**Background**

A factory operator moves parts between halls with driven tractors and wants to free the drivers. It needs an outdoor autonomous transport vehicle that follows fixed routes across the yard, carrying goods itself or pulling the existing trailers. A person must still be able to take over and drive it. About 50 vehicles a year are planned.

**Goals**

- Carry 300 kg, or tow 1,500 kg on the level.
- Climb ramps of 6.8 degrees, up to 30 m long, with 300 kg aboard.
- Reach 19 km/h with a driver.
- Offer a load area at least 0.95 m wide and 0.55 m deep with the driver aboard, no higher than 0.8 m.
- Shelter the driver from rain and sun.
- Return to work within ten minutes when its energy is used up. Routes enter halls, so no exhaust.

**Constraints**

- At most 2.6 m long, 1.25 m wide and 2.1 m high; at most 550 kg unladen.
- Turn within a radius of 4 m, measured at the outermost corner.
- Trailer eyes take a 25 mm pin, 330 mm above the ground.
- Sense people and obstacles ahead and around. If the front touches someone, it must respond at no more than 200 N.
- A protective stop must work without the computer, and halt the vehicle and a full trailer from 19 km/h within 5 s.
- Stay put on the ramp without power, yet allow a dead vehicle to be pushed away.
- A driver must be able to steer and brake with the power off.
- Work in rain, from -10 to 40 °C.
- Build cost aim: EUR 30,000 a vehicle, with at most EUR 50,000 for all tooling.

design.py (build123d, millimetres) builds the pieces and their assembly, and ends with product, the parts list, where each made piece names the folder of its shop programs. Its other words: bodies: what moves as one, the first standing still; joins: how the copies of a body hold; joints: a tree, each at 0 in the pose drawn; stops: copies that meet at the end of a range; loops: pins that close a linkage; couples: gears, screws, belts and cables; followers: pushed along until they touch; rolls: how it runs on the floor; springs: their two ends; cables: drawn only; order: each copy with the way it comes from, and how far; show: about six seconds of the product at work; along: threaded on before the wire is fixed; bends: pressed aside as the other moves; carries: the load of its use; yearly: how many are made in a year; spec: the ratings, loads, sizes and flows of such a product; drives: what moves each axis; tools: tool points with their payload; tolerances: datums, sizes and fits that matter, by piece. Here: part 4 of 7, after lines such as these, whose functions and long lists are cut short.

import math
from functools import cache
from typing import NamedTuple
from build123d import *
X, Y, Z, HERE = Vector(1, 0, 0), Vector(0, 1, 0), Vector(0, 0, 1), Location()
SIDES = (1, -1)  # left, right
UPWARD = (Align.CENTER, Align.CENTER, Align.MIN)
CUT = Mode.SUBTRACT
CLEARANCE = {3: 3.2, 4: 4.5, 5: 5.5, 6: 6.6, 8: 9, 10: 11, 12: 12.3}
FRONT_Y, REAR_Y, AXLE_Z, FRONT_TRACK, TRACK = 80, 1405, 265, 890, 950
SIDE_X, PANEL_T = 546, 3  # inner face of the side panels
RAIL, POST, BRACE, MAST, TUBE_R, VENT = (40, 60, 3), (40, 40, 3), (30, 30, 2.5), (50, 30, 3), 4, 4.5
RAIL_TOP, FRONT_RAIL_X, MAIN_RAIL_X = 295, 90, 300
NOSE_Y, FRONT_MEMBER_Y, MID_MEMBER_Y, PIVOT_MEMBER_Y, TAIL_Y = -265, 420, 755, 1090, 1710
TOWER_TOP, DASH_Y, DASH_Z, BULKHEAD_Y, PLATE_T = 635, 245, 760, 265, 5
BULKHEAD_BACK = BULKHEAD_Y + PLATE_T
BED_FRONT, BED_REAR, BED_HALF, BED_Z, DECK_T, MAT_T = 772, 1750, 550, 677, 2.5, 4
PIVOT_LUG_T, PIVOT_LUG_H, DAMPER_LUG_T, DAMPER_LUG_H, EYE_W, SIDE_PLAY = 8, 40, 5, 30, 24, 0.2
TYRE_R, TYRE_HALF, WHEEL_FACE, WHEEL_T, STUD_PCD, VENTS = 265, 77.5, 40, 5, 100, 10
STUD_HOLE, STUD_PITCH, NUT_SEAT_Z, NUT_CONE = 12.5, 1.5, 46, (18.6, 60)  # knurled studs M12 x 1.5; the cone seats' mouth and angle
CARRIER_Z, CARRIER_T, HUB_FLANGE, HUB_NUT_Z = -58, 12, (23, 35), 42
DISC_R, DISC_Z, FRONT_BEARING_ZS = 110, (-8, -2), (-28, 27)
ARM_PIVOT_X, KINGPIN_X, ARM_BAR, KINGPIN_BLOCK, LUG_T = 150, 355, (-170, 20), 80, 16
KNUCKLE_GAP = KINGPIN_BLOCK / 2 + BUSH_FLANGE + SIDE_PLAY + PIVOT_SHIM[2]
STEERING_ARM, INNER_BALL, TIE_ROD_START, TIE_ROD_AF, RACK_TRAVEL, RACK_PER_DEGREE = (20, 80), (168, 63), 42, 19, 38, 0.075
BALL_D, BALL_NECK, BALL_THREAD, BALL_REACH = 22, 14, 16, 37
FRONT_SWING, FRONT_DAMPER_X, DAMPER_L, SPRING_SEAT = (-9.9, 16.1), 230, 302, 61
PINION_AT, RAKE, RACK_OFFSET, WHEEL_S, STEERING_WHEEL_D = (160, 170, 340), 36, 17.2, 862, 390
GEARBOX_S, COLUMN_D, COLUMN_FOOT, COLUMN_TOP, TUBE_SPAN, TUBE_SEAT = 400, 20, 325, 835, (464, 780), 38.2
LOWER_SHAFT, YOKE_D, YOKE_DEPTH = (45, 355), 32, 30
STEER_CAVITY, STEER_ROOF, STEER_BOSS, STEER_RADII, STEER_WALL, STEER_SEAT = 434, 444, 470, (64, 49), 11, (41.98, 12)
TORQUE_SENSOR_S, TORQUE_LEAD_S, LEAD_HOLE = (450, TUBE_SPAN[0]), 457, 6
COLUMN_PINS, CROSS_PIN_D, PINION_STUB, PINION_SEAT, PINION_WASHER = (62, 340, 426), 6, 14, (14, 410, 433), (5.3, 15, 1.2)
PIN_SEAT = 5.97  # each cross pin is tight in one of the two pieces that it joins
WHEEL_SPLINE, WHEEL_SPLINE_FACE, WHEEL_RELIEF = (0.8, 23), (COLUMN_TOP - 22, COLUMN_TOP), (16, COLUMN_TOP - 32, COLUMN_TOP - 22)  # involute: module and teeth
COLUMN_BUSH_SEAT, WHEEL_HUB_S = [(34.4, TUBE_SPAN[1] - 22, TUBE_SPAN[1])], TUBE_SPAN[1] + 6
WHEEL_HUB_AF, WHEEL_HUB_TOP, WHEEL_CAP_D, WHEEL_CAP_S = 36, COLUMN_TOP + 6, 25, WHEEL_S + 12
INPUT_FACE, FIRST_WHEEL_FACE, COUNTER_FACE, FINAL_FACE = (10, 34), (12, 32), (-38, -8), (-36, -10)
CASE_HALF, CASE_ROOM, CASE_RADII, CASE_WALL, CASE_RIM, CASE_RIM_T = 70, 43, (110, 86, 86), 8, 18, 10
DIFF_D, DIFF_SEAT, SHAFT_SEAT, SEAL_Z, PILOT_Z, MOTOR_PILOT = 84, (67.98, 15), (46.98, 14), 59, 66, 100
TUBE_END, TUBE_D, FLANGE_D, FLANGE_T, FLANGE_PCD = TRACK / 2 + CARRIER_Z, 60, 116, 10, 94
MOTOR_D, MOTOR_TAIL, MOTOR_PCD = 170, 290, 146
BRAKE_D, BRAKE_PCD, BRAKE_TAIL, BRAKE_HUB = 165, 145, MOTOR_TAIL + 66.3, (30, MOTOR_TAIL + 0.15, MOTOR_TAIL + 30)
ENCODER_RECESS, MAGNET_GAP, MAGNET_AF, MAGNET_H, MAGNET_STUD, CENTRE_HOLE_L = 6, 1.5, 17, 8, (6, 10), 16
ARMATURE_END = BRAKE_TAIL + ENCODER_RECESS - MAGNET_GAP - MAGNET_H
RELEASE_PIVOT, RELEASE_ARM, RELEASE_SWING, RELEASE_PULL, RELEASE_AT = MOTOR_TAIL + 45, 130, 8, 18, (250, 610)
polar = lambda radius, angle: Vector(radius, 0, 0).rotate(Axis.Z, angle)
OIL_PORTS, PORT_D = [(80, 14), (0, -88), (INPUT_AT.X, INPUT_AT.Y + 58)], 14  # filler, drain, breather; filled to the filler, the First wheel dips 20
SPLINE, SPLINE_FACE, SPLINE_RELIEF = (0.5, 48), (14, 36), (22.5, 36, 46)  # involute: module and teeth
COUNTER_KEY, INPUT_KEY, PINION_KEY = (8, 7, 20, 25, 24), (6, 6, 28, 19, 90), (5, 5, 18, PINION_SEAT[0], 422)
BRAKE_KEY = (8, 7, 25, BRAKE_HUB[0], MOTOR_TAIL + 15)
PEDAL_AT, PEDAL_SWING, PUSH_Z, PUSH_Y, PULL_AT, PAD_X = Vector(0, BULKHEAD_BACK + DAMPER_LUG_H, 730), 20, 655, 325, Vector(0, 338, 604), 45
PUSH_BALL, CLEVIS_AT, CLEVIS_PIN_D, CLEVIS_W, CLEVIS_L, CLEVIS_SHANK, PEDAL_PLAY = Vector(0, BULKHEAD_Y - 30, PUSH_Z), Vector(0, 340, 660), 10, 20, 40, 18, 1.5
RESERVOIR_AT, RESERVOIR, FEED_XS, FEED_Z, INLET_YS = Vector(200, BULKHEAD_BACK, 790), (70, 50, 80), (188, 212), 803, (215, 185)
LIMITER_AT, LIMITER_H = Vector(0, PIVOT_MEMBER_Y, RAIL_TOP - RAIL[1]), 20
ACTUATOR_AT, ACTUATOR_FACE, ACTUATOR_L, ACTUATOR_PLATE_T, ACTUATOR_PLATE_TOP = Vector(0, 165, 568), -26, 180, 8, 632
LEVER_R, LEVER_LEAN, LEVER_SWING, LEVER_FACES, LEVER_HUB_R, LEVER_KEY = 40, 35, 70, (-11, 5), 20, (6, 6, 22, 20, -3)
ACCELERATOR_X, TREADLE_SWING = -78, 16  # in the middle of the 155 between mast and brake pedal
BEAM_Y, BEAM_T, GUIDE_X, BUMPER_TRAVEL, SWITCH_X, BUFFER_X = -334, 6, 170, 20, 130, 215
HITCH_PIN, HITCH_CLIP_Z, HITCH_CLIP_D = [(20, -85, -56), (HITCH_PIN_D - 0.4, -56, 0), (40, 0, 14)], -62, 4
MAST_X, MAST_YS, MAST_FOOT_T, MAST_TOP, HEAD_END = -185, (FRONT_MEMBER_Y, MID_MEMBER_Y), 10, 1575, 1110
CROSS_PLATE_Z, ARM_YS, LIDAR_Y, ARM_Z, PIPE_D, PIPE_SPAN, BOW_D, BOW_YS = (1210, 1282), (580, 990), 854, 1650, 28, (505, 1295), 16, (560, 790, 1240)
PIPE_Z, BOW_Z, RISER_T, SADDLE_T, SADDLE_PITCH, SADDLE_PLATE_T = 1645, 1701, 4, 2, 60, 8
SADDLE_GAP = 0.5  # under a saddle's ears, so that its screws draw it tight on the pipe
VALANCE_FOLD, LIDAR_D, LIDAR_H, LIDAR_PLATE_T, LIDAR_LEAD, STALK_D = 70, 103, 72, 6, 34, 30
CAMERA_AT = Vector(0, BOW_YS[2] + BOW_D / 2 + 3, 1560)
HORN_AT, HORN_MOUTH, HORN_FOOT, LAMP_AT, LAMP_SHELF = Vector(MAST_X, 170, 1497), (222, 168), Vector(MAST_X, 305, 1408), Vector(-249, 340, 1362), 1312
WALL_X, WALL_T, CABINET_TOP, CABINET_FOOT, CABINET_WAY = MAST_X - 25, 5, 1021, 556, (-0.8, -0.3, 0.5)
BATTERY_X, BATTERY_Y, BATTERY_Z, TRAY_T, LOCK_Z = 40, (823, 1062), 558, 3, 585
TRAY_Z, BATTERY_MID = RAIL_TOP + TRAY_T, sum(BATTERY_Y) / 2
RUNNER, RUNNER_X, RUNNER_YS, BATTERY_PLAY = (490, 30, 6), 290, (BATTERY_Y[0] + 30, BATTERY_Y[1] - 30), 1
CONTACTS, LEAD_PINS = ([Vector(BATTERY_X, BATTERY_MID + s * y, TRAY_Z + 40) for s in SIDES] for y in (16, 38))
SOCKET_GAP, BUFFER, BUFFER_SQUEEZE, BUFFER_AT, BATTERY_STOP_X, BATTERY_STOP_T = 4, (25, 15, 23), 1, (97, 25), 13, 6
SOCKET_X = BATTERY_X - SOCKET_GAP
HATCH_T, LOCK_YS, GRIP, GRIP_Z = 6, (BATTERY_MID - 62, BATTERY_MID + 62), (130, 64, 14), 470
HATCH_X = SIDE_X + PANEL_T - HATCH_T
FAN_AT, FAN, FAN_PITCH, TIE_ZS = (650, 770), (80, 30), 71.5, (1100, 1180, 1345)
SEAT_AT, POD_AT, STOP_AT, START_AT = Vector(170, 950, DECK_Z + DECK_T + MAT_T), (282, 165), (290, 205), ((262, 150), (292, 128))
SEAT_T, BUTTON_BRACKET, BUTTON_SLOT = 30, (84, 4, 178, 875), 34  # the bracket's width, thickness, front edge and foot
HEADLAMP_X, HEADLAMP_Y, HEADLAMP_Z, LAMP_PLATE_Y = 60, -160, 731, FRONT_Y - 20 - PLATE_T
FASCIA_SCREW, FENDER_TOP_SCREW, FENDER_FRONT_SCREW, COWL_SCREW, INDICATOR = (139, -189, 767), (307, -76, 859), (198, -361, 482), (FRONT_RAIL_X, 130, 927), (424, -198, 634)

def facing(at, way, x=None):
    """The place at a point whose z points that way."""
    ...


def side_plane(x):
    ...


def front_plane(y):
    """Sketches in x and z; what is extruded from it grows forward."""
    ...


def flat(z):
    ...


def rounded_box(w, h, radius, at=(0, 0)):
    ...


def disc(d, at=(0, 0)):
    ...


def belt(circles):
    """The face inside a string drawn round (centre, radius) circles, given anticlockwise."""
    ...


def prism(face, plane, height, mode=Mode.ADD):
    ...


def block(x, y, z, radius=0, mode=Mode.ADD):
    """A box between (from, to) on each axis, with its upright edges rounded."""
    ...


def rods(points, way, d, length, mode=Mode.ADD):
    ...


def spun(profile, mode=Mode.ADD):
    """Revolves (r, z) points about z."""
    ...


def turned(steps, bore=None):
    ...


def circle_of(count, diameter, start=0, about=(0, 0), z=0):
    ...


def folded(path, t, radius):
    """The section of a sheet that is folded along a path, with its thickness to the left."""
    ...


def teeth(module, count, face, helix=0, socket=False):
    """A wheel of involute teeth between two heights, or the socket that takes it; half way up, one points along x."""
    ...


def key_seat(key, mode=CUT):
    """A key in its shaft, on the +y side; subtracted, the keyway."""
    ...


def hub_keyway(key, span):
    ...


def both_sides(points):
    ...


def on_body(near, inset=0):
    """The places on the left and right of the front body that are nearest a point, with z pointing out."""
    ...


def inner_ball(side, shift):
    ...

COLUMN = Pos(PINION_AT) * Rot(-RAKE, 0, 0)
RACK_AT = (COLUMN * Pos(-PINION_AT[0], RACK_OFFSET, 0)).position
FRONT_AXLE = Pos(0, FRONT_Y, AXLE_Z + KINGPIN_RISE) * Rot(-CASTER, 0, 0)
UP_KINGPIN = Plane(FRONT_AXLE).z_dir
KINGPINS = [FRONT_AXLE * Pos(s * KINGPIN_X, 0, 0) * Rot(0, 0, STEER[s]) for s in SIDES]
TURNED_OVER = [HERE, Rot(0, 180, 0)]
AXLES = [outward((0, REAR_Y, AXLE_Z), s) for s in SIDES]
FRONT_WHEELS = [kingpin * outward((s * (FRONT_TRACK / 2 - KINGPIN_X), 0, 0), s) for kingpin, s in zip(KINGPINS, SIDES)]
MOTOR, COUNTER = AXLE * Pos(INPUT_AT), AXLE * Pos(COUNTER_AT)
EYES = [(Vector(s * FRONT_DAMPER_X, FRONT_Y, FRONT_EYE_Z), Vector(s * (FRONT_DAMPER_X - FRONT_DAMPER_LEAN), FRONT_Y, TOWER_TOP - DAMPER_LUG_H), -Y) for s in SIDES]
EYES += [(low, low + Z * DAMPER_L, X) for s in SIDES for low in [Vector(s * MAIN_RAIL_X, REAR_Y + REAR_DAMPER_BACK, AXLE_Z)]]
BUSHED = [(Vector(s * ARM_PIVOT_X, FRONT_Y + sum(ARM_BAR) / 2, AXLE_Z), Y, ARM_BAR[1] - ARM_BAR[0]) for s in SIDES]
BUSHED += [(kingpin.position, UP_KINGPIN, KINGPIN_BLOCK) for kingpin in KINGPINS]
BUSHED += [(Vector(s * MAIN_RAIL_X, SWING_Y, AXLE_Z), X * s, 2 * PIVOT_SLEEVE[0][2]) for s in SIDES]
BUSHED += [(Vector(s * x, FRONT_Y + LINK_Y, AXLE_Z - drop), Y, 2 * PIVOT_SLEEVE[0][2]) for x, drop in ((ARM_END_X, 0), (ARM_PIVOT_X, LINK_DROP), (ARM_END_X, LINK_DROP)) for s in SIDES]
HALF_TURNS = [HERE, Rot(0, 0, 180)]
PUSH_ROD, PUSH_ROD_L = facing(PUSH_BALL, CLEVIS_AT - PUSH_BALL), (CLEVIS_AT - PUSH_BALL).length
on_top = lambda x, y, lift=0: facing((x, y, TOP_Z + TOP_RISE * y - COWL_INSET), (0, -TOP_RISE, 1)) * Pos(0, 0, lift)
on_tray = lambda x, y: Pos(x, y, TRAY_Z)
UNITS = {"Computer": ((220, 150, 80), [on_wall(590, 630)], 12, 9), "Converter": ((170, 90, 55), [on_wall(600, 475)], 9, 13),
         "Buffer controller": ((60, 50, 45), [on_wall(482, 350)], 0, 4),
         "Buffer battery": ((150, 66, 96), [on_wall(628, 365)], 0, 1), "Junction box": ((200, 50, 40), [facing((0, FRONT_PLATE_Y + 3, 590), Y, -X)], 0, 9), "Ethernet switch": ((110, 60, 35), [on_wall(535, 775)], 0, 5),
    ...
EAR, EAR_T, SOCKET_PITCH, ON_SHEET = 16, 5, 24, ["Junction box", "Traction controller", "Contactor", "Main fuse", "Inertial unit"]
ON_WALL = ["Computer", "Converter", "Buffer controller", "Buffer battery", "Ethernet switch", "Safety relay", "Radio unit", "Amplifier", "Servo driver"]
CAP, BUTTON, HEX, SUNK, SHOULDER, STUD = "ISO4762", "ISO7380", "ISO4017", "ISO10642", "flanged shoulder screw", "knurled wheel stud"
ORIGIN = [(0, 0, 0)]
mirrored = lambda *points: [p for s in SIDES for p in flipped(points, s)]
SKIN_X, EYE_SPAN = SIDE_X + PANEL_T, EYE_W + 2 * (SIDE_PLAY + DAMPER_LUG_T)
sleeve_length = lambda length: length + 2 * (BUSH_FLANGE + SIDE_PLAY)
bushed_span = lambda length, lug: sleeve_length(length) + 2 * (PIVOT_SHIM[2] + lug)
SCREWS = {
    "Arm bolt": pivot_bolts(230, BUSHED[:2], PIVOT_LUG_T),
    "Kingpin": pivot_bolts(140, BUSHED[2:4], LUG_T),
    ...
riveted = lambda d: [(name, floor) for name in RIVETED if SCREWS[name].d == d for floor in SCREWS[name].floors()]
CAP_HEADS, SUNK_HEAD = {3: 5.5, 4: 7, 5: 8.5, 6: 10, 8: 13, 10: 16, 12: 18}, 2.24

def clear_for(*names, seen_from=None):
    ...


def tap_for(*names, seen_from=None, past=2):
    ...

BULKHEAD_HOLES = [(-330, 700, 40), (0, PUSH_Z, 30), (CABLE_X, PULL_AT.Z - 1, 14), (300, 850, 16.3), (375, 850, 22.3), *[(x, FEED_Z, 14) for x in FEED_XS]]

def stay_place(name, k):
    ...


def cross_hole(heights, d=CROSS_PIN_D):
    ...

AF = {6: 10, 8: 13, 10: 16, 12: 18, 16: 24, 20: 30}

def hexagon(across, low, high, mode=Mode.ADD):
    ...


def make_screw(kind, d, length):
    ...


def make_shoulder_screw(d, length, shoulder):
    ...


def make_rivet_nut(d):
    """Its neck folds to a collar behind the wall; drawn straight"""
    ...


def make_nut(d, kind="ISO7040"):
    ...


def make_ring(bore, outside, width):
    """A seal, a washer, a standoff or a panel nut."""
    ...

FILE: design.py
def make_breather():
    with BuildPart() as part:
        turned([(PORT_D, -10, 0), (19, 0, 2), (14, 2, 11), (18, 11, 18)])
        hexagon(17, 2, 9)
        rods([(0, 0, -10)], Z, 5, 22, CUT)
        rods([(-9, 0, 10)], X, 1.5, 18, CUT)
    return part.part


def make_circlip():
    with BuildPart() as part:
        prism(disc(34.2, (0, 0.7)), flat(0), 1.5)
        block((-6, 6), (-19, -12), (0, 1.5), 1)
        Hole(14.3)
        block((-2.1, 2.1), (-20, 0), (0, 1.5), mode=CUT)
    return part.part


def make_hitch_clip():
    """DIN 11024: its straight leg lies along x in the pin's hole, the other springs over the pin."""
    with BuildPart() as part:
        with BuildLine() as wire:
            leg = Line((33.7, 0), (-32.7, 0))
            for corner in ((-23.3, 11.3), (-9.3, 7.7), (9.3, 7.7), (21.6, 7.7)):
                leg = TangentArc(leg @ 1, corner, tangent=leg % 1)
        with BuildSketch(side_plane(33.7)):
            Circle(HITCH_CLIP_D / 2)
        sweep(path=wire.line)
    return part.part


def make_cable_tie():
    """Drawn tight round the front post and the cables on its inner face."""
    with BuildPart() as part:
        (near, far), (front, back) = (MAST_X + s * MAST[0] / 2 for s in (-1, 1)), (MAST_YS[0] + s * MAST[1] / 2 for s in (-1, 1))
        loop = lambda by: belt([((near + TUBE_R, front + TUBE_R), TUBE_R + by), ((far + 8, front - 3), 2.6 + by), ((far + 8, back - 3), 3 + by), ((near + TUBE_R, back - TUBE_R), TUBE_R + by)])
        prism(loop(1.3), flat(0), 4.8)
        block((MAST_X - 4, MAST_X + 4), (back + 1, back + 5.6), (-1.5, 6.3), 1)
        prism(loop(0), flat(0), 4.8, CUT)
    return part.part


@cache
def make_grommet(hole, t):
    with BuildPart() as part:
        turned([(hole + 4, -2, 0), (hole, 0, t), (hole + 4, t, t + 2)], [(hole - 4, -2, t + 2)])
    return part.part


def make_mast_grommet():
    """Closed but for a tight hole to each cable."""
    with BuildPart() as part:
        turned([(34, -2, 0), (30, 0, WALL_T), (34, WALL_T, WALL_T + 2)])
        rods(circle_of(4, 16, z=-2), Z, 5.1, WALL_T + 4, CUT)
    return part.part


# The plugs hold by thin ribs, 0.5 wider than the bore; these are drawn as a plain shank
def make_tube_plug(section):
    """Its soft ribs are drawn squeezed to the bore, as are those of the round plugs."""
    with BuildPart() as part:
        w, h, wall = section
        prism(rounded_box(w - 2 * wall, h - 2 * wall, 1.5), flat(0), -0.35 * w)
        prism(rounded_box(w, h, TUBE_R), flat(0), 2)
    return part.part


def make_round_plug(d):
    with BuildPart() as part:
        spun([(0, -10), (d / 2 - 1.5, -10), (d / 2 - 1.5, 0), (d / 2, 0), (d / 2, 3, 2), (0, 3)])
    return part.part


def make_saddle():
    with BuildPart() as part:
        ear, r, top = SADDLE_PITCH / 2 + 8, PIPE_D / 2 + SADDLE_T, PIPE_D + SADDLE_T
        prism(both_sides([(ear, SADDLE_GAP), (ear, SADDLE_GAP + SADDLE_T), (r, SADDLE_GAP + SADDLE_T), (r, top, r - 0.1)]), front_plane(11), 22)
        block((-20, 20), (-3, 3), (6, top), mode=CUT)
        prism([(-PIPE_D / 2, -1), (PIPE_D / 2, -1), (PIPE_D / 2, PIPE_D, PIPE_D / 2 - 0.1), (-PIPE_D / 2, PIPE_D, PIPE_D / 2 - 0.1)], front_plane(11), 22, CUT)
        rods(mirrored((SADDLE_PITCH / 2, 0, SADDLE_GAP)), Z, CLEARANCE[6], SADDLE_T, CUT)
    return part.part


# ---------------------------------------------------------------- bought running gear
def make_tyre():
    with BuildPart() as part:
        wall = [(165, 38), (165, 51), (183, 53), (186, 66), (215, TYRE_HALF + 1, 70), (247, 72, 30), (TYRE_R - 3, 54, 18)]
        tread = [(TYRE_R - depth, z + dz) for z in (33, 11, -11, -33) for depth, dz in ((0, 3), (6, 2), (6, -2), (0, -3))]
        inside = [(185, 44), (215, 68, 40), (250, 47, 20)]
        other = lambda points: [(r, -z, *rest) for r, z, *rest in points[::-1]]
        spun(wall + tread + other(wall) + other(inside)[::-1] + inside[::-1])
        for s in SIDES:
            for r, crest in ((194, 72), (241, 73.5)):
                spun([(r, s * 62), (r + 3, s * 62), (r + 3, s * crest), (r, s * crest)])
        with PolarLocations(TYRE_R, 48):
            with Locations((0, 0, 56), (0, 0, -56)):
                Box(14, 4, 32, mode=CUT)
        with PolarLocations(TYRE_R, 48, 3.75):
            with Locations(*[Pos(0, 0, z) * Rot(25, 0, 0) for z in (-22, 22)]):
                Box(8, 1.5, 24, mode=CUT)
    return part.part


def make_wheel():
    """A pressed steel wheel with three circles of stud holes, and its valve."""
    with BuildPart() as part:
        face = WHEEL_FACE + WHEEL_T
        bed = [(182, 64), (182, 54), (168, 51.5), (165, 50), (165, 33), (150, 22), (150, -15), (165, -28), (165, -50), (168, -51.5), (182, -54), (182, -64)]
        under = [(178, -64), (177, -58, 2), (161, -54, 5), (161, -30, 6), (146, -17, 6), (146, 24, 6), (161, 35, 6), (161, 54, 5), (177, 58, 2), (178, 64)]
        spun(bed + under)
        spun([(30, WHEEL_FACE), (72, WHEEL_FACE, 8), (96, 58, 12), (112, 56, 30), (139, 40, 10), (143, 8), (147, 8), (143, 43, 13), (113, 60, 34), (95, 62.5, 16), (71, face, 5), (36, face, 3), (34, face + 5), (30, face + 5)])
        for k in range(VENTS):
            prism(Rot(0, 0, 90 + 360 * k / VENTS) * belt([((119, 0), 6), ((128, -4), 8), ((128, 4), 8)]), flat(30), 40, CUT)
        seats = [seat for start, pcd in ((45, STUD_PCD), (15, 110), (75, 114.3)) for seat in circle_of(4, pcd, start, z=NUT_SEAT_Z)]
        rods(seats, -Z, 25, 2)
        with Locations(*seats):
            CounterSinkHole(7, NUT_CONE[0] / 2, 10, NUT_CONE[1])
        rods([polar(155, 200) + Z * 29], polar(-0.45, 200) + Z, 9, 32)
    return part.part


def make_brake_disc():
    with BuildPart() as part:
        low, high = DISC_Z
        spun([(30, HUB_FLANGE[1]), (67, HUB_FLANGE[1]), (67, low), (DISC_R, low), (DISC_R, high), (71, high), (71, WHEEL_FACE, 3), (30, WHEEL_FACE)])
        rods(circle_of(4, STUD_PCD, 45, z=HUB_FLANGE[1]), Z, 12.5, WHEEL_T, CUT)
    return part.part


def make_caliper():
    """It has a bleed screw at each end, so that one is on top on either side."""
    with BuildPart() as part:
        foot = CARRIER_Z + CARRIER_T
        prism([(-76, -30, 8), (-76, 30, 8), (-88, 46, 8), (-122, 46, 12), (-130, 0, 90), (-122, -46, 12), (-88, -46, 8)], flat(foot), 18 - foot)
        rods([(0, 0, DISC_Z[0] - 0.3)], Z, 2 * DISC_R + 6, DISC_Z[1] - DISC_Z[0] + 0.6, CUT)
        for s in SIDES:
            rods([(-108, s * 44, -28)], Y * s, 12, 8)
        tap_for("Caliper bolt")
    return part.part


# A coil-over damper along z from its lower eye. Travel in and out, wire, outside, coils and free length: front, rear
# The front ones, at 92 N/mm, carry 880 N a wheel as drawn and 1900 N at the end of their travel. The rear ones, at 40 N/mm, go in 25 under 300 kg,
# and 33 with a driver and the load far back. Bump rubbers take the last 11 in front, and the last 29 at the rear
COIL_OVERS = {"Front": (24, 16, 11, 72, 7, 197), "Rear": (64, 16, 9, 68, 8, 197)}
DAMPER_TUBES, BUMP_RUBBER = {"Front": (128, 162), "Rear": (106, 140)}, (12, 34, 66)  # the piston's face and the tube's top


def damper_eye(z):
    rods([(-EYE_W / 2, 0, z)], X, 30, EYE_W)
    rods([(-EYE_W / 2, 0, z)], X, 12.1, EYE_W, CUT)


def make_damper_body(end):
    with BuildPart() as part:
        (inward, out), (piston, top) = COIL_OVERS[end][:2], DAMPER_TUBES[end]
        turned([(20, 10, 36), (38, 36, SPRING_SEAT - 6), (72, SPRING_SEAT - 6, SPRING_SEAT), (38, SPRING_SEAT, top)])
        rods([(0, 0, piston - inward)], Z, 28.1, inward + out + 10, CUT)
        rods([(0, 0, piston)], Z, 12.1, top, CUT)
        damper_eye(0)
    return part.part


def make_damper_rod(end):
    with BuildPart() as part:
        seat, piston = DAMPER_L - SPRING_SEAT, DAMPER_TUBES[end][0]
        turned([(28, piston, piston + 10), (12, piston + 10, seat), (72, seat, seat + 6), (20, seat + 6, DAMPER_L - 10)])
        damper_eye(DAMPER_L)
    return part.part


def make_coil(wire, outside, length):
    return make_ring(outside - 2 * wire, outside, length)


def make_ball_end(left_hand=False):
    """A groove marks the left-handed one."""
    with BuildPart() as part:
        turned([(32, -8, 8), (30, 8, 10), (32, 10, 14)] if left_hand else [(32, -8, 14)])
        rods([(12, 0, 0)], X, 12, TIE_ROD_START + 8)
        Sphere(BALL_D / 2 + 0.04, mode=CUT)
        spun([(0, 0), (7.6, 0), (10, -8), (0, -8)], CUT)
    return part.part


def make_ball_stud():
    with BuildPart() as part:
        Sphere(BALL_D / 2)
        rods([(0, 0, -18)], Z, BALL_NECK, 14)
        hexagon(AF[BALL_THREAD], -BALL_REACH, -17)
        rods([(0, 0, -BALL_REACH)], -Z, BALL_THREAD, LUG_T)
    return part.part


RACK_BAR = (-100, PINION_AT[0] + RACK_TRAVEL + 8)
STUD_FEET = [inner_ball(s, 0) + UP_KINGPIN * BALL_REACH for s in SIDES]


def make_rack_housing():
    """A centre take-off rack, with its bellows in the middle."""
    with BuildPart() as part:
        low, high, column = RACK_BAR[0] - RACK_TRAVEL, RACK_BAR[1] + RACK_TRAVEL, Plane(COLUMN)
        rods([RACK_AT + X * (low - 5)], X, 40, high - low + 10)
        rods([RACK_AT + X * x for x in range(-62, 62, 12)], X, 50, 5)
        rods([column.origin - column.z_dir * 16], column.z_dir, 40, 56)
        for s in SIDES:
            block((s * (FRONT_RAIL_X - 15), s * (FRONT_RAIL_X + 15)), (RACK_AT.Y + 5, DASH_Y - 20), (302, 385))
        rods([RACK_AT + X * low], X, 22.1, high - low, CUT)
        rods([column.origin - column.z_dir * 12], column.z_dir, 12.08, 60, CUT)
        block((-RACK_TRAVEL - 16, RACK_TRAVEL + 16), (RACK_AT.Y - 30, RACK_AT.Y), (RACK_AT.Z - 12, RACK_AT.Z + 4), mode=CUT)
        tap_for("Rack screw")
    return part.part


def make_rack_bar():
    with BuildPart() as part:
        rods([RACK_AT + X * RACK_BAR[0]], X, 22, RACK_BAR[1] - RACK_BAR[0])
        block((-14, 14), (RACK_AT.Y - 46, RACK_AT.Y), (RACK_AT.Z - 11, RACK_AT.Z + 3))
        block((-14, 14), (RACK_AT.Y - 46, RACK_AT.Y - 28), (RACK_AT.Z - 18, RACK_AT.Z))
        prism(rounded_box(2 * INNER_BALL[0] + 36, 31, 8, (0, INNER_BALL[1] - 2.5)), Plane(FRONT_AXLE).offset(KNUCKLE_GAP), LUG_T)
        rods(STUD_FEET, UP_KINGPIN, BALL_THREAD, LUG_T, CUT)
    return part.part


def make_rack_pinion():
    with BuildPart() as part:
        turned([(12, -11.8, 40.2), (PINION_STUB, 40.2, LOWER_SHAFT[0] + YOKE_DEPTH - 2)])
        cross_hole(COLUMN_PINS[:1])
    return part.part


def make_lower_shaft():
    """Its splined halves and its two crosses are drawn in line, as one"""
    with BuildPart() as part:
        (low, high), hub = LOWER_SHAFT, YOKE_DEPTH + 5
        turned([(YOKE_D, low, low + hub + 48), (18, low + hub + 48, low + 130), (26, low + 130, high - hub - 48), (YOKE_D, high - hub - 48, high)])
        for cross in (low + hub + 18, high - hub - 18):
            rods([(0, 0, cross - 18)], Z, YOKE_D + 1, 36, CUT)
            for s, way in zip(SIDES, (X, Y)):
                with Locations(*[facing(Z * (cross + s * 6) + way * side * 10, way * side, Z) for side in SIDES]):
                    Box(28, 13, 4.5, align=UPWARD)
                rods([Z * cross - way * 15], way, 9, 30)
        rods([(0, 0, low)], Z, PINION_STUB + 0.03, YOKE_DEPTH + 1, CUT)
        rods([(0, 0, high)], -Z, COLUMN_D + 0.01, YOKE_DEPTH + 1, CUT)
        cross_hole(COLUMN_PINS[:2], PIN_SEAT)
    return part.part


def make_torque_sensor():
    with BuildPart() as part:
        low, high = TORQUE_SENSOR_S
        turned([(TUBE_SEAT - 0.1, low, high - 0.5)], [(COLUMN_D + 1, low, high - 0.5)])
    return part.part


def make_steering_wheel():
    with BuildPart() as part:
        rim, hub, spokes = STEERING_WHEEL_D / 2 - 14, WHEEL_HUB_S, (-90, 15, 165)
        spun([(0, hub), (30, hub), (36, hub + 14, 10), (rim, WHEEL_S - 8), (rim, WHEEL_S + 6), (90, WHEEL_S + 6), (30, WHEEL_CAP_S), (0, WHEEL_CAP_S)])
        for middle, half in ((-37.5, 33), (90, 46), (217.5, 33)):
            prism(belt([(polar(at, middle + part_of * half), r) for at, part_of, r in ((142, -1, 27), (168, -0.45, 20), (168, 0.45, 20), (142, 1, 27))]), flat(hub), 100, CUT)
        with Locations((0, 0, WHEEL_S)):
            Torus(rim, 14)
        for angle in spokes:
            prism([(28, hub + 4), (rim - 8, WHEEL_S - 16, 4), (rim - 8, WHEEL_S), (28, WHEEL_S)], Plane(Rot(0, 0, angle) * front_plane(5).location), 10)
            rods([polar(85, angle + 18) + Z * hub], Z, 9, 45, CUT)
        block((-88, -56), (-30, -8), (WHEEL_S, WHEEL_S + 34), 4)
        hexagon(WHEEL_HUB_AF, hub, WHEEL_HUB_TOP, CUT)
        rods([(0, 0, hub)], Z, WHEEL_CAP_D - 3, 100, CUT)
    return part.part


def make_steering_wheel_hub():
    """The splined steel core that the wheel is moulded on; a screw draws it onto the column's end."""
    with BuildPart() as part:
        hexagon(WHEEL_HUB_AF, WHEEL_HUB_S, WHEEL_HUB_TOP)
        rods([(0, 0, WHEEL_HUB_S)], Z, COLUMN_D + 0.05, WHEEL_SPLINE_FACE[0] - WHEEL_HUB_S, CUT)
        teeth(*WHEEL_SPLINE, WHEEL_SPLINE_FACE, socket=True)
        clear_for("Steering wheel screw")
    return part.part


def make_steering_motor():
    with BuildPart() as part:
        turned([(39.95, STEER_ROOF - 4, STEER_ROOF), (80, STEER_ROOF, STEER_ROOF + 70), (76, STEER_ROOF + 70, STEER_ROOF + 185), (50, STEER_ROOF + 185, STEER_ROOF + 200)])
        rods([(0, 0, STEER_ROOF - 4)], Z, 14.06, 40, CUT)
        tap_for("Steering motor screw")
    return part.part


def make_steering_motor_shaft():
    with BuildPart() as part:
        d, low, high = PINION_SEAT
        turned([(d, low + 0.3, high), (18, high, STEER_ROOF - 4.2), (d, STEER_ROOF - 4.2, STEER_ROOF + 35.8)])
        key_seat(PINION_KEY)
        tap_for("Pinion screw")
    return part.part


def make_angle_sensor():
    with BuildPart() as part:
        turned([(62, GEARBOX_S - 26, GEARBOX_S - 8)], [(30.2, GEARBOX_S - 26, GEARBOX_S - 8)])
        block((-42, -28), (-8, 8), (GEARBOX_S - 24, GEARBOX_S - 12), 2)
        clear_for("Angle sensor screw")
    return part.part


ROTOR_SCREW = Vector(15, 0, GEARBOX_S - 31)


def make_angle_sensor_rotor():
    """A set screw in its collar holds it on the column."""
    with BuildPart() as part:
        turned([(30, GEARBOX_S - 36, GEARBOX_S - 9)], [(COLUMN_D + 0.04, GEARBOX_S - 36, GEARBOX_S - 9)])
        rods([ROTOR_SCREW], -X, 4, 8, CUT)
    return part.part


def make_brake_actuator():
    with BuildPart() as part:
        face = ACTUATOR_AT + X * ACTUATOR_FACE
        for d, start, end in ((40, -3, 0), (80, 0, 75), (62, 75, ACTUATOR_L - 14), (36, ACTUATOR_L - 14, ACTUATOR_L)):
            rods([face - X * start], -X, d, end - start)
        rods([face + X * 3], -X, LEVER_KEY[3] + 0.06, 43, CUT)
        tap_for("Actuator screw")
    return part.part


def make_actuator_shaft():
    with BuildPart() as part:
        turned([(LEVER_KEY[3], ACTUATOR_FACE - 39.8, LEVER_FACES[1] + 6)])
        key_seat(LEVER_KEY)
    return part.part


MASTER_STROKE, MASTER_NOSE = 28, Vector(0, BULKHEAD_Y - 100, PUSH_Z)
RETURN_SEATS = (-86, -40)  # the bore's end and the piston's cup, from the bulkhead
PISTON_SPAN, PUSH_BALL_D, INLET_H = (-50, -22), 12, 38


def make_master_cylinder():
    with BuildPart() as part:
        prism(belt([((-36, PUSH_Z), 11), ((0, PUSH_Z - 4), 16), ((36, PUSH_Z), 11), ((0, PUSH_Z + 4), 16)]), front_plane(BULKHEAD_Y), 16)
        rods([MASTER_NOSE], Y, 32, BULKHEAD_Y - MASTER_NOSE.Y)
        rods([MASTER_NOSE], Y, 10, 11, CUT)
        for d, height in ((18, 24), (8, INLET_H)):
            rods([(0, y, PUSH_Z) for y in INLET_YS], Z, d, height)
        rods([(0, BULKHEAD_Y, PUSH_Z)], -Y, 16, -PISTON_SPAN[1], CUT)
        rods([(0, BULKHEAD_Y + PISTON_SPAN[1], PUSH_Z)], -Y, 19.08, MASTER_STROKE + PISTON_SPAN[1] - PISTON_SPAN[0], CUT)
        rods([(0, BULKHEAD_Y + RETURN_SEATS[0], PUSH_Z)], Y, 16, 10, CUT)
        tap_for("Master cylinder screw", past=6)
    return part.part


def make_brake_switch():
    """A pressure switch in the master cylinder's nose."""
    with BuildPart() as part:
        turned([(10, -9, 0), (20, 0, 20), (14, 20, 28)])
        hexagon(AF[16], 0, 10)
    return part.part


def make_master_piston():
    """It is closed over the push rod's ball."""
    with BuildPart() as part:
        (front, back), ball = PISTON_SPAN, PUSH_BALL.Y - BULKHEAD_Y
        spun([(0, RETURN_SEATS[1]), (8, RETURN_SEATS[1]), (8, front), (9.5, front), (9.5, back), (5.5, back), (4.5, ball), (0, ball)])
        with Locations((0, 0, ball)):
            Sphere(PUSH_BALL_D / 2 + 0.04, mode=CUT)
    return part.part


def make_push_rod():
    """Along z from its ball; its end is threaded M10."""
    with BuildPart() as part:
        Sphere(PUSH_BALL_D / 2)
        turned([(7, 0, 20), (10, 20, PUSH_ROD_L - CLEVIS_L + 16)])
    return part.part

def make_clevis():
    """About its pin; the rod comes from -z."""
    with BuildPart() as part:
        half = CLEVIS_W / 2
        prism([(-half, -CLEVIS_L + 14), (half, -CLEVIS_L + 14), (half, 12, 9), (-half, 12, 9)], side_plane(-half), CLEVIS_W)
        rods([(0, 0, -CLEVIS_L)], Z, CLEVIS_SHANK, 14)
        block((-5.15, 5.15), (-half, half), (-CLEVIS_W, 12), mode=CUT)
        rods([(0, 0, -CLEVIS_L)], Z, 10, CLEVIS_L - CLEVIS_W, CUT)
        rods([(-half, 0, 0)], X, CLEVIS_PIN_D, CLEVIS_W, CUT)
    return part.part


def make_clevis_clip():
    """The spring leaf on the clevis pin's end: it folds down beside the fork, and clips round the shank."""
    with BuildPart() as part:
        half, leaf, foot = CLEVIS_W / 2, 0.6, 2 - CLEVIS_L
        add(Pos(0, 0, foot) * make_ring(CLEVIS_SHANK, CLEVIS_SHANK + 2 * leaf, 10))
        block((-7.5, 7.5), (-half, 0), (foot, foot + 10), mode=CUT)
        block((-half - leaf, -CLEVIS_SHANK / 2 - 0.1), (-2, 2), (foot, foot + 10))
        prism(rounded_box(14, 8 - foot, 2, (0, (8 + foot) / 2)), side_plane(-half - leaf), leaf)
        rods([(-CLEVIS_W, 0, 0)], X, CLEVIS_PIN_D - 0.06, CLEVIS_W, CUT)
    return part.part


def make_reservoir():
    """It stands in the cab, where its level is seen and its cap is in reach; its two nipples pass through the bulkhead."""
    with BuildPart() as part:
        (x, y, z), (w, d, h) = RESERVOIR_AT, RESERVOIR
        block((x - w / 2, x + w / 2), (y, y + d), (z, z + h), 8)
        prism(rounded_box(w + 2 * EAR, 24, 4, (x, z + h - 20)), front_plane(y + EAR_T), EAR_T)
        for neck, low, high in ((34, 0, 5), (44, 5, 20)):
            rods([(x, y + d / 2, z + h + low)], Z, neck, high - low)
        rods([(feed, y, FEED_Z) for feed in FEED_XS], -Y, 8, 20)
        clear_for("Reservoir screw")
    return part.part


def make_pressure_limiter():
    """One inlet in its nose, and an outlet at each side."""
    with BuildPart() as part:
        x, y, z = LIMITER_AT
        block((x - 20, x + 20), (y - 26, y + 12), (z - LIMITER_H, z), 4)
        rods([(x, y - 26, z - LIMITER_H / 2)], -Y, LIMITER_H - 1, 45)
        clear_for("Limiter screw")
    return part.part


TREADLE_HINGE = Vector(0, -72, 17)


def make_accelerator_base():
    with BuildPart() as part:
        block((-36, 36), (-108, 108), (0, 6), 8)
        for s in SIDES:
            block((s * 26.2, s * 36), (-88, -56), (6, 28), 2)
        rods([TREADLE_HINGE - X * 36], X, 8.1, 72, CUT)
        clear_for("Accelerator screw")
    return part.part


def make_treadle():
    with BuildPart() as part:
        lean = Plane(Pos(TREADLE_HINGE) * Rot(TREADLE_SWING, 0, 0))
        prism(rounded_box(52, 150, 6, (0, 75)), lean.offset(-4), 8)
        prism(rounded_box(40, 10, 2, (0, 135)), lean.offset(-11), 8)
        rods([TREADLE_HINGE - X * 26], X, 18, 52)
        rods([TREADLE_HINGE - X * 36], X, 8, 72)
    return part.part


def make_differential():
    with BuildPart() as part:
        flange, end = FINAL_FACE[1], CASE_ROOM + DIFF_SEAT[1]
        turned([(40, -end, -CASE_ROOM), (48, -CASE_ROOM, -40), (DIFF_D - 0.02, -40, flange), (128, flange, flange + 8), (DIFF_D - 4, flange + 8, 40), (48, 40, CASE_ROOM), (40, CASE_ROOM, end)], [(25.1, -end, end)])
        for s in SIDES:
            rods([(0, 0, s * 13.9)], Z * s, 50.1, 22.2, CUT)
        clear_for("Final wheel screw")
    return part.part


def make_side_gear():
    with BuildPart() as part:
        turned([(50, *SPLINE_FACE)])
        teeth(*SPLINE, SPLINE_FACE, socket=True)
    return part.part


MOTOR_STUDS = [Vector(0, 0, MOTOR_TAIL - 28 - 42 * k) for k in range(4)]


def make_motor():
    """Yoke, end shields and terminal studs of a brushed motor with a separately excited field."""
    with BuildPart() as part:
        turned([(MOTOR_PILOT - 0.05, CASE_HALF - 2.5, CASE_HALF), (MOTOR_D, CASE_HALF, CASE_HALF + 22), (MOTOR_D - 4, CASE_HALF + 22, MOTOR_TAIL - 55), (MOTOR_D, MOTOR_TAIL - 55, MOTOR_TAIL)],
               [(32.1, CASE_HALF - 2.5, 90), (106, 90, MOTOR_TAIL - 22), (35.1, MOTOR_TAIL - 22, MOTOR_TAIL)])
        rods([stud + Y * 75 for stud in MOTOR_STUDS], Y, 10, 26)
        clear_for("Motor screw")
        tap_for("Holding brake screw")
    return part.part


def make_armature():
    with BuildPart() as part:
        d, shoulder, groove = BRAKE_HUB
        turned([(32, CASE_HALF, 90.2), (104, 90.2, MOTOR_TAIL - 70), (70, MOTOR_TAIL - 70, MOTOR_TAIL - 22.2), (35, MOTOR_TAIL - 22.2, shoulder),
                BRAKE_HUB, (28.6, groove, groove + 1.6), (d, groove + 1.6, groove + 5), (19, groove + 5, ARMATURE_END)])
        key_seat(BRAKE_KEY)
        rods([(0, 0, ARMATURE_END)], -Z, MAGNET_STUD[0], CENTRE_HOLE_L, CUT)
        rods([(0, 0, CASE_HALF)], Z, 19, 44, CUT)
        hub_keyway(INPUT_KEY, (CASE_HALF, CASE_HALF + 44))
    return part.part


def make_holding_brake():
    """A sealing ring closes the room of its disc, and the encoder its bore; the post takes the sheath of the release cable."""
    with BuildPart() as part:
        turned([(BRAKE_D, MOTOR_TAIL, BRAKE_TAIL)], [(134, MOTOR_TAIL, MOTOR_TAIL + 11.3), (49, MOTOR_TAIL + 11.3, BRAKE_TAIL)])
        block((-10, 10), (BRAKE_D / 2 - 2, RELEASE_ARM + 10), (MOTOR_TAIL + 2, MOTOR_TAIL + 12), 3)
        rods([(0, RELEASE_ARM, MOTOR_TAIL)], Z, LEAD_HOLE, 12, CUT)
        for s in SIDES:
            rods([(s * BRAKE_D / 2, 0, RELEASE_PIVOT)], -X * s, 8.1, 10, CUT)
        rods(SCREWS["Motor screw"].seats, Z, CAP_HEADS[6] + 2, 8, CUT)
        clear_for("Holding brake screw")
        tap_for("Encoder screw")
    return part.part


def make_release_lever():
    """A yoke over the brake; drawn toward the motor, its pins lift the brake's armature."""
    with BuildPart() as part:
        inside = BRAKE_D / 2 + 4
        add(Pos(0, 0, RELEASE_PIVOT - 7) * make_ring(2 * inside, 2 * inside + 10, 14))
        block((-BRAKE_D, BRAKE_D), (-BRAKE_D, -8), (MOTOR_TAIL, BRAKE_TAIL), mode=CUT)
        rods([(0, inside + 1, RELEASE_PIVOT)], Y, 12, RELEASE_ARM + 8 - inside)
        for s in SIDES:
            rods([(s * (inside + 1), 0, RELEASE_PIVOT)], -X * s, 8, 14.8)
    return part.part


def make_release_body():
    """Its collar bears on z = 0."""
    with BuildPart() as part:
        turned([(16, -60, 0), (22, 0, 8)], [(LEAD_HOLE, -60, -40), (8.1, -40, 8)])
        rods([(0, 0, -40)], Z, 11.1, RELEASE_PULL + 6, CUT)
    return part.part


def make_release_handle():
    with BuildPart() as part:
        turned([(11, -40, -34), (8, -34, 36)])
        rods([(-35, 0, 38)], X, 14, 70)
    return part.part


def make_holding_brake_disc():
    with BuildPart() as part:
        _, low, high = BRAKE_HUB
        turned([(130, low, low + 11), (48, low + 11, high)], [BRAKE_HUB])
        hub_keyway(BRAKE_KEY, (low, high))
    return part.part


def make_encoder():
    with BuildPart() as part:
        turned([(76, BRAKE_TAIL, BRAKE_TAIL + 18)])
        rods([(0, 0, BRAKE_TAIL)], Z, 24, ENCODER_RECESS, CUT)
        clear_for("Encoder screw")
    return part.part


def make_encoder_magnet():
    """Its carrier bears on z = 0, and keeps the magnet in its top clear of the steel shaft; drawn in one"""
    with BuildPart() as part:
        d, length = MAGNET_STUD
        turned([(d, -length, 1)])
        hexagon(MAGNET_AF, 0, MAGNET_H)
    return part.part


# ---------------------------------------------------------------- bought electrics
def socket(name, k):
    """The mouth of a unit's socket. On the cabinet's wall they face the cover, in rows; elsewhere they lie along one side."""
    (w, h, d), _, _, plugs = UNITS[name]
    if name in ON_WALL:
        row = min(plugs, w // SOCKET_PITCH)
        return Pos((k % row - (row - 1) / 2) * SOCKET_PITCH, (k // row + 0.6) * SOCKET_PITCH - h / 2, d + 8)
    return facing(((k - (plugs - 1) / 2) * min(w / plugs, 36), -h / 2 - 8, min(d / 2, 24)), -Y)


def make_unit(name):
    """A boxed unit with two ears."""
    with BuildPart() as part:
        (w, h, d), _, fins, plugs = UNITS[name]
        block((-w / 2, w / 2), (-h / 2, h / 2), (0, d), 4)
        block((-w / 2 - EAR, w / 2 + EAR), (-min(h / 2, 30) + 2, min(h / 2, 30) - 2), (0, EAR_T), 3)
        if fins:
            start = socket(name, plugs - 1).position.Y + SOCKET_PITCH / 2 if name in ON_WALL else -h / 2
            with Locations((0, start + h / 2, d)), GridLocations((w - 20) / fins, 0, fins, 1):
                Box(0.55 * (w - 20) / fins, h, 20, mode=CUT)
        with Locations(*[socket(name, k) * Pos(0, 0, -8) for k in range(plugs)]):
            Cylinder(7, 8, align=UPWARD)
        rods(mirrored(((w + EAR) / 2, 0, 0)), Z, CLEARANCE[5], EAR_T, CUT)
    return part.part


def make_fan():
    """With its filter mat and finger guard; its rotor isn't drawn"""
    with BuildPart() as part:
        side, depth = FAN
        block((-side / 2, side / 2), (-side / 2, side / 2), (0, depth), 4)
        for radius in range(19, 40, 6):
            spun([(radius - 3, depth - 3), (radius, depth - 3), (radius, depth), (radius - 3, depth)], CUT)
        clear_for("Fan screw")
    return part.part


def make_battery():
    """A bar across the pocket in its end is the handle."""
    with BuildPart() as part:
        block((BATTERY_X, HATCH_X), BATTERY_Y, (TRAY_Z + RUNNER[2], BATTERY_Z), 6)
        prism(rounded_box(*GRIP, (BATTERY_MID, GRIP_Z)), side_plane(HATCH_X - 50), 50, CUT)
        rods([(HATCH_X - 9, BATTERY_MID - GRIP[0] / 2, GRIP_Z)], Y, 16, GRIP[0])
        for points, d, depth in ((CONTACTS, 12.1, 26), (LEAD_PINS, 14.1, 51)):
            with Locations(*[facing(p, -X) for p in points]):
                CounterSinkHole(d / 2, d / 2 + 1.5, depth, 90)
        tap_for("Hatch screw")
    return part.part


def make_battery_socket():
    """Its insert floats on its foot; drawn in one"""
    with BuildPart() as part:
        block((SOCKET_X - 50, SOCKET_X), (BATTERY_MID - 50, BATTERY_MID + 50), (TRAY_Z, TRAY_Z + 62), 4)
        block((SOCKET_X - 40, SOCKET_X - 10), (BATTERY_MID - 70, BATTERY_MID + 70), (TRAY_Z, TRAY_Z + 10), 4)
        for points, r, length, point in ((CONTACTS, 6, 20, 2), (LEAD_PINS, 7, 45, 15)):
            rods([p - X * SOCKET_GAP for p in points], X, 2 * r, SOCKET_GAP + length - point)
            with Locations(*[facing(p + X * (length - point), X) for p in points]):
                Cone(r, r - point / 3, point, align=UPWARD)
        clear_for("Socket screw")
    return part.part


def make_battery_buffer():
    """Along z from the plate that it is bonded to."""
    with BuildPart() as part:
        d, height, _ = BUFFER
        spun([(0, 2), (d / 2, 2), (d / 2, height, 2), (0, height)])
    return part.part


def make_buffer_stud():
    with BuildPart() as part:
        turned([(8, -BUFFER[2], 0), (BUFFER[0], 0, 2)])
    return part.part


def make_lock_body():
    """A quarter-turn latch, screwed on behind the hatch."""
    with BuildPart() as part:
        block((HATCH_X - 18, HATCH_X), (-60, 60), (LOCK_Z - 18, LOCK_Z + 18))
        block((SIDE_X - 11, SIDE_X - 4.8), (-46, 10), (LOCK_Z - 10, LOCK_Z + 18), mode=CUT)
        rods([(HATCH_X - 18, 0, LOCK_Z)], X, 16.06, 18, CUT)
        tap_for("Lock screw")
    return part.part


def make_lock_cam():
    """The ramp on its leading edge rides up behind the Panel rail, and draws the pack in by 2.5."""
    with BuildPart() as part:
        face = SIDE_X - PLATE_T
        prism([(y, LOCK_Z + z, r) for y, z, r in ((-10, -10, 9.9), (10, -10, 9.9), (10, 42, 5), (-10, 42, 5))], side_plane(face - 5.8), 5.8)
        prism([(face, -2), (face, 10), (face - 2.5, 10)], flat(LOCK_Z + 20), 22, CUT)
        rods([(HATCH_X - 18, 0, LOCK_Z)], X, 16, HATCH_T + 19)
        block((SKIN_X - 2, SKIN_X + 2), (-1, 1), (LOCK_Z - 8, LOCK_Z + 8), mode=CUT)
    return part.part


def make_seat():
    with BuildPart() as part:
        prism(rounded_box(420, 340, 45, SEAT_AT), flat(SEAT_AT.Z), SEAT_T)
        fillet(part.edges().group_by(Axis.Z)[-1], 14)
        tap_for("Seat screw")
    return part.part


def make_lidar():
    with BuildPart() as part:
        spun([(0, 0), (LIDAR_D / 2, 0, 2), (LIDAR_D / 2, 20), (42, 20), (42, 58), (LIDAR_D / 2, 58), (LIDAR_D / 2, LIDAR_H, 5), (0, LIDAR_H)])
        tap_for("Lidar screw")
    return part.part


def make_scanner(w, h, d):
    with BuildPart() as part:
        block((-w / 2, w / 2), (-h / 2, h / 2), (0, d), 5)
        tap_for("Scanner screw")
    return part.part


def make_scanner_window(w, h, seams=()):
    with BuildPart() as part:
        block((-w / 2, w / 2), (-h / 2, h / 2), (0, 7), 5)
        for x in seams:
            block((x - 2, x + 2), (-h / 2, h / 2), (4, 7), mode=CUT)
    return part.part


def make_headlamp():
    with BuildPart() as part:
        prism([(-55, 0), (55, 0), (55, -40, 8), (-55, -54, 8)], front_plane(11), 22)
        fillet(part.edges().filter_by(lambda edge: edge.bounding_box().size.Y < 0.1 and edge.center().Z < -1), 6)
        rods([(x, -11, -47 + x * 14 / 110) for x in range(-36, 37, 18)], Y, 3, 22, CUT)
        tap_for("Headlamp screw")
    return part.part


def make_marker_lamp():
    """An indicator or tail lamp, with one stud."""
    with BuildPart() as part:
        block((-34, 34), (-21, 21), (0, 19), 13)
        fillet(part.edges().group_by(Axis.Z)[-1], 8)
        block((-38, 38), (-24, 24), (0, 5), 16)
        with Locations((0, 0, 19)), GridLocations(9, 0, 5, 1):
            Box(1.5, 22, 1.6, mode=CUT)
        rods(ORIGIN, -Z, 6, 14)
    return part.part


def make_horn():
    """A horn loudspeaker in its U bracket; z points forward from its mouth."""
    with BuildPart() as part:
        w, h = HORN_MOUTH
        bell = lambda t: [flat(z) * rounded_box(a - 2 * t, b - 2 * t, r - t) for z, a, b, r in ((-140 + t, 100, 100, 49), (-90, 126, 116, 54), (-35, w - 32, h - 14, 62), (0, w, h, 62))]
        loft(bell(0))
        loft(bell(4), mode=CUT)
        spun([(0, -228), (40, -228, 14), (46, -140), (38, -136), (26, -38, 5), (0, -38)])
        for z in (-168, -152):
            rods([(0, 0, z)], Z, 96, 6)
        foot = HORN_FOOT - HORN_AT
        prism(folded([(-66, 8), (-66, foot.Z), (66, foot.Z), (66, 8)], 4, 3), flat(-foot.Y - 12), 24)
        rods([(-66, 0, -foot.Y)], X, 14, 24)
        rods([(66, 0, -foot.Y)], -X, 14, 24)
        rods([(0, foot.Z, -foot.Y)], Y, 18, 14)
        rods([(0, foot.Z, -foot.Y)], Y, 8, 14, CUT)
    return part.part


def make_signal_lamp():
    """z points forward from its face; it stands on a foot with one tapped hole."""
    with BuildPart() as part:
        block((-36, 36), (-36, 36), (-22, 0), 12)
        block((-32, 32), (-32, 32), (-64, -22), 14)
        with Locations((0, 0, -56)), GridLocations(11, 0, 5, 1):
            Box(4, 80, 18, mode=CUT)
        with Locations((0, 0, -35)), GridLocations(64, 9, 2, 4):
            Box(8, 4, 20, mode=CUT)
        foot = LAMP_SHELF - LAMP_AT.Z
        block((-14, 14), (foot, -28), (-44, -20))
        rods([(0, foot, -32)], Y, 8, 12, CUT)
    return part.part


def make_signal_lens():
    with BuildPart() as part:
        spun([(0, 0), (29, 0), (29, 3), (20, 9, 20), (0, 12)])
    return part.part


def make_camera():
    with BuildPart() as part:
        prism(rounded_box(50, 44, 6, (0, CAMERA_AT.Z)), front_plane(CAMERA_AT.Y + 40), 40)
        rods([CAMERA_AT + Y * 40], Y, 26, 14)
        tap_for("Camera screw")
    return part.part


def make_button(d, collar, depth):
    """A panel button's body; its collar bears on z = 0."""
    with BuildPart() as part:
        turned([(d, -depth, 0), (d + 6, 0, collar)])
    return part.part


def make_stop_body():
    with BuildPart() as part:
        turned([(22, -47, 0), (29.5, 0, 11)])
        rods([(0, 0, -15)], Z, 16.1, 10, CUT)
        rods([(0, 0, -15)], Z, 12.1, 26, CUT)
    return part.part


def make_stop_head():
    with BuildPart() as part:
        spun([(0, -10), (8, -10), (8, -5), (6, -5), (6, 16), (13, 16), (13, 28), (20, 30, 1), (20, 37, 2), (0, 38)])
    return part.part


def make_hitch_sensor():
    """z points at the pin, from the bracket's rear face."""
    with BuildPart() as part:
        turned([(12, -15, 37), (10.5, 37, 45)])
    return part.part


def make_ramp_plate():
    with BuildPart() as part:
        prism(rounded_box(100, 60, 5), flat(0), 1.5)
    return part.part


def make_switch_body():
    with BuildPart() as part:
        block((-16, 16), (-20, 20), (0, 20), 2)
        rods([(0, -20, 10)], Y, 8.1, 10, CUT)
        rods([(0, -15, 10)], Y, 11.1, BUMPER_TRAVEL + 5, CUT)
        rods([(x, 0, 0) for x in (-11, 11)], Z, CLEARANCE[4], 20, CUT)
    return part.part


def make_switch_plunger():
    with BuildPart() as part:
        rods([(0, BEAM_Y - NOSE_Y, 10)], Y, 8, NOSE_Y - BEAM_Y - 15)
        rods([(0, -15, 10)], Y, 11, 3)
    return part.part


# ---------------------------------------------------------------- assembly
def at(places, piece):
    return [place * piece for place in places]


def across(x):
    """The left copy, and the right one of a piece whose middle lies at x."""
    return [HERE, Pos(-2 * x, 0, 0)]


def raised(places, *heights):
    return [place * Pos(0, 0, z) for place in places for z in heights]


def both_faces(place, low, high):
    """z points out of a piece's two ends."""
    return [place * Pos(0, 0, high), place * Pos(0, 0, low) * Rot(180, 0, 0)]


def screws(name):
    s = SCREWS[name]
    return at(s.heads(), make_shoulder_screw(s.d, s.length, s.grip) if s.kind == SHOULDER else make_screw(s.kind, s.d, s.length))


def rivet_nuts(d):
    return at([floor for _, floor in riveted(d)], make_rivet_nut(d))


def sleeves(pair, piece):
    return at([facing(middle, way) for middle, way, _ in pair], piece)


def nuts(name):
    return at(SCREWS[name].nuts(), make_nut(SCREWS[name].d))


def lug_pair(middle, way, toward, gap, t):
    return [facing(middle + way * s * (gap + t) / 2, way, toward) for s in SIDES]


def stays(name):
    return [stay_place(name, k) for k in (0, 1)]


def cross_pin(place, z, length):
    return place * facing((0, -length / 2, z), Y)


EYE_GAP = EYE_W + 2 * SIDE_PLAY
PIVOT_LUGS = [place for (middle, way, length), toward in zip(BUSHED[:2] + BUSHED[4:8], (X, -X, Y, Y, X, -X)) for place in lug_pair(middle, way, toward, bushed_span(length, 0), PIVOT_LUG_T)]
LINK_PLATES = [place for (inner, way, length), (outer, *_) in zip(BUSHED[8:10], BUSHED[10:]) for place in lug_pair((inner + outer) / 2, way, X, bushed_span(length, 0), PIVOT_LUG_T)]
DAMPER_LUGS = [place for lugs in [(high, pin, -Z) for _, high, pin in EYES] + [(PEDAL_AT, X, Y)] + [(low, pin, Z) for low, _, pin in EYES[:2]] for place in lug_pair(*lugs, EYE_GAP, DAMPER_LUG_T)]
BUSHES = [place for middle, way, length in BUSHED for place in both_faces(facing(middle, way), -length / 2, length / 2)]
SHIMS = [place for middle, way, length in BUSHED for half in [sleeve_length(length) / 2] for place in both_faces(facing(middle, way), -half, half)]
KNUCKLE_LUGS = lambda up: [kingpin * Pos(0, 0, up * (KNUCKLE_GAP + LUG_T / 2)) * turn for kingpin, turn in zip(KINGPINS, TURNED_OVER)]
SHAFT_BEARINGS, COUNTER_BEARINGS = (both_faces(shaft, -CASE_ROOM, CASE_ROOM) for shaft in (MOTOR, COUNTER))
WHEEL_BEARINGS = raised(FRONT_WHEELS, *FRONT_BEARING_ZS) + raised(AXLES, TUBE_END - 15)
PODS = [on_top(*POD_AT), on_top(-POD_AT[0], POD_AT[1], 5) * Rot(0, 180, 0)]
STOPS = [on_top(*p, 5) for p in mirrored(STOP_AT)] + [facing((BULKHEAD_HOLES[4][0], BULKHEAD_BACK, BULKHEAD_HOLES[4][1]), Y)]  # the third is the driver's
STARTS, RESETS = ([on_top(*p, 5) for p in mirrored(spot)] for spot in START_AT)
KEY_SWITCH = facing((BULKHEAD_HOLES[3][0], BULKHEAD_BACK, BULKHEAD_HOLES[3][1]), Y)
INDICATORS = on_body(INDICATOR)
SWITCHES = [Pos(s * SWITCH_X, NOSE_Y, RAIL_TOP) for s in SIDES]
GUIDES = lambda y: [facing(p, Y) for p in mirrored((GUIDE_X, y, AXLE_Z))]
SCANNERS, MASTER = SCREWS["Scanner screw"].frames, facing((0, BULKHEAD_Y, PUSH_Z), Y)
HEADLAMPS = [facing((s * HEADLAMP_X, HEADLAMP_Y, HEADLAMP_Z), Y, X * s) for s in SIDES]
CLEVIS = PUSH_ROD * Pos(0, 0, PUSH_ROD_L)
BATTERY_STOPS = [on_tray(BATTERY_STOP_X, BATTERY_MID) * turn for turn in HALF_TURNS]
buffer_line = lambda x: [facing((x, BATTERY_MID + s * BUFFER_AT[0], TRAY_Z + BUFFER_AT[1]), X) for s in SIDES]
BUFFERS = buffer_line(BATTERY_X + BUFFER_SQUEEZE - BUFFER[1])
BUFFER_NUTS = [face for place in buffer_line(BATTERY_STOP_X) for face in both_faces(place, -BATTERY_STOP_T / 2, BATTERY_STOP_T / 2)]
PLUGS = [facing((s * (BED_HALF - 20), y, BED_Z), way) for y, way in ((BED_FRONT, -Y), (BED_REAR, Y)) for s in SIDES]
HEAD_ENDS = [facing((MAST_X, y, MAST_TOP + RAIL[1] / 2), way) for y, way in ((MAST_YS[0] - MAST[1] / 2, -Y), (HEAD_END, Y))]
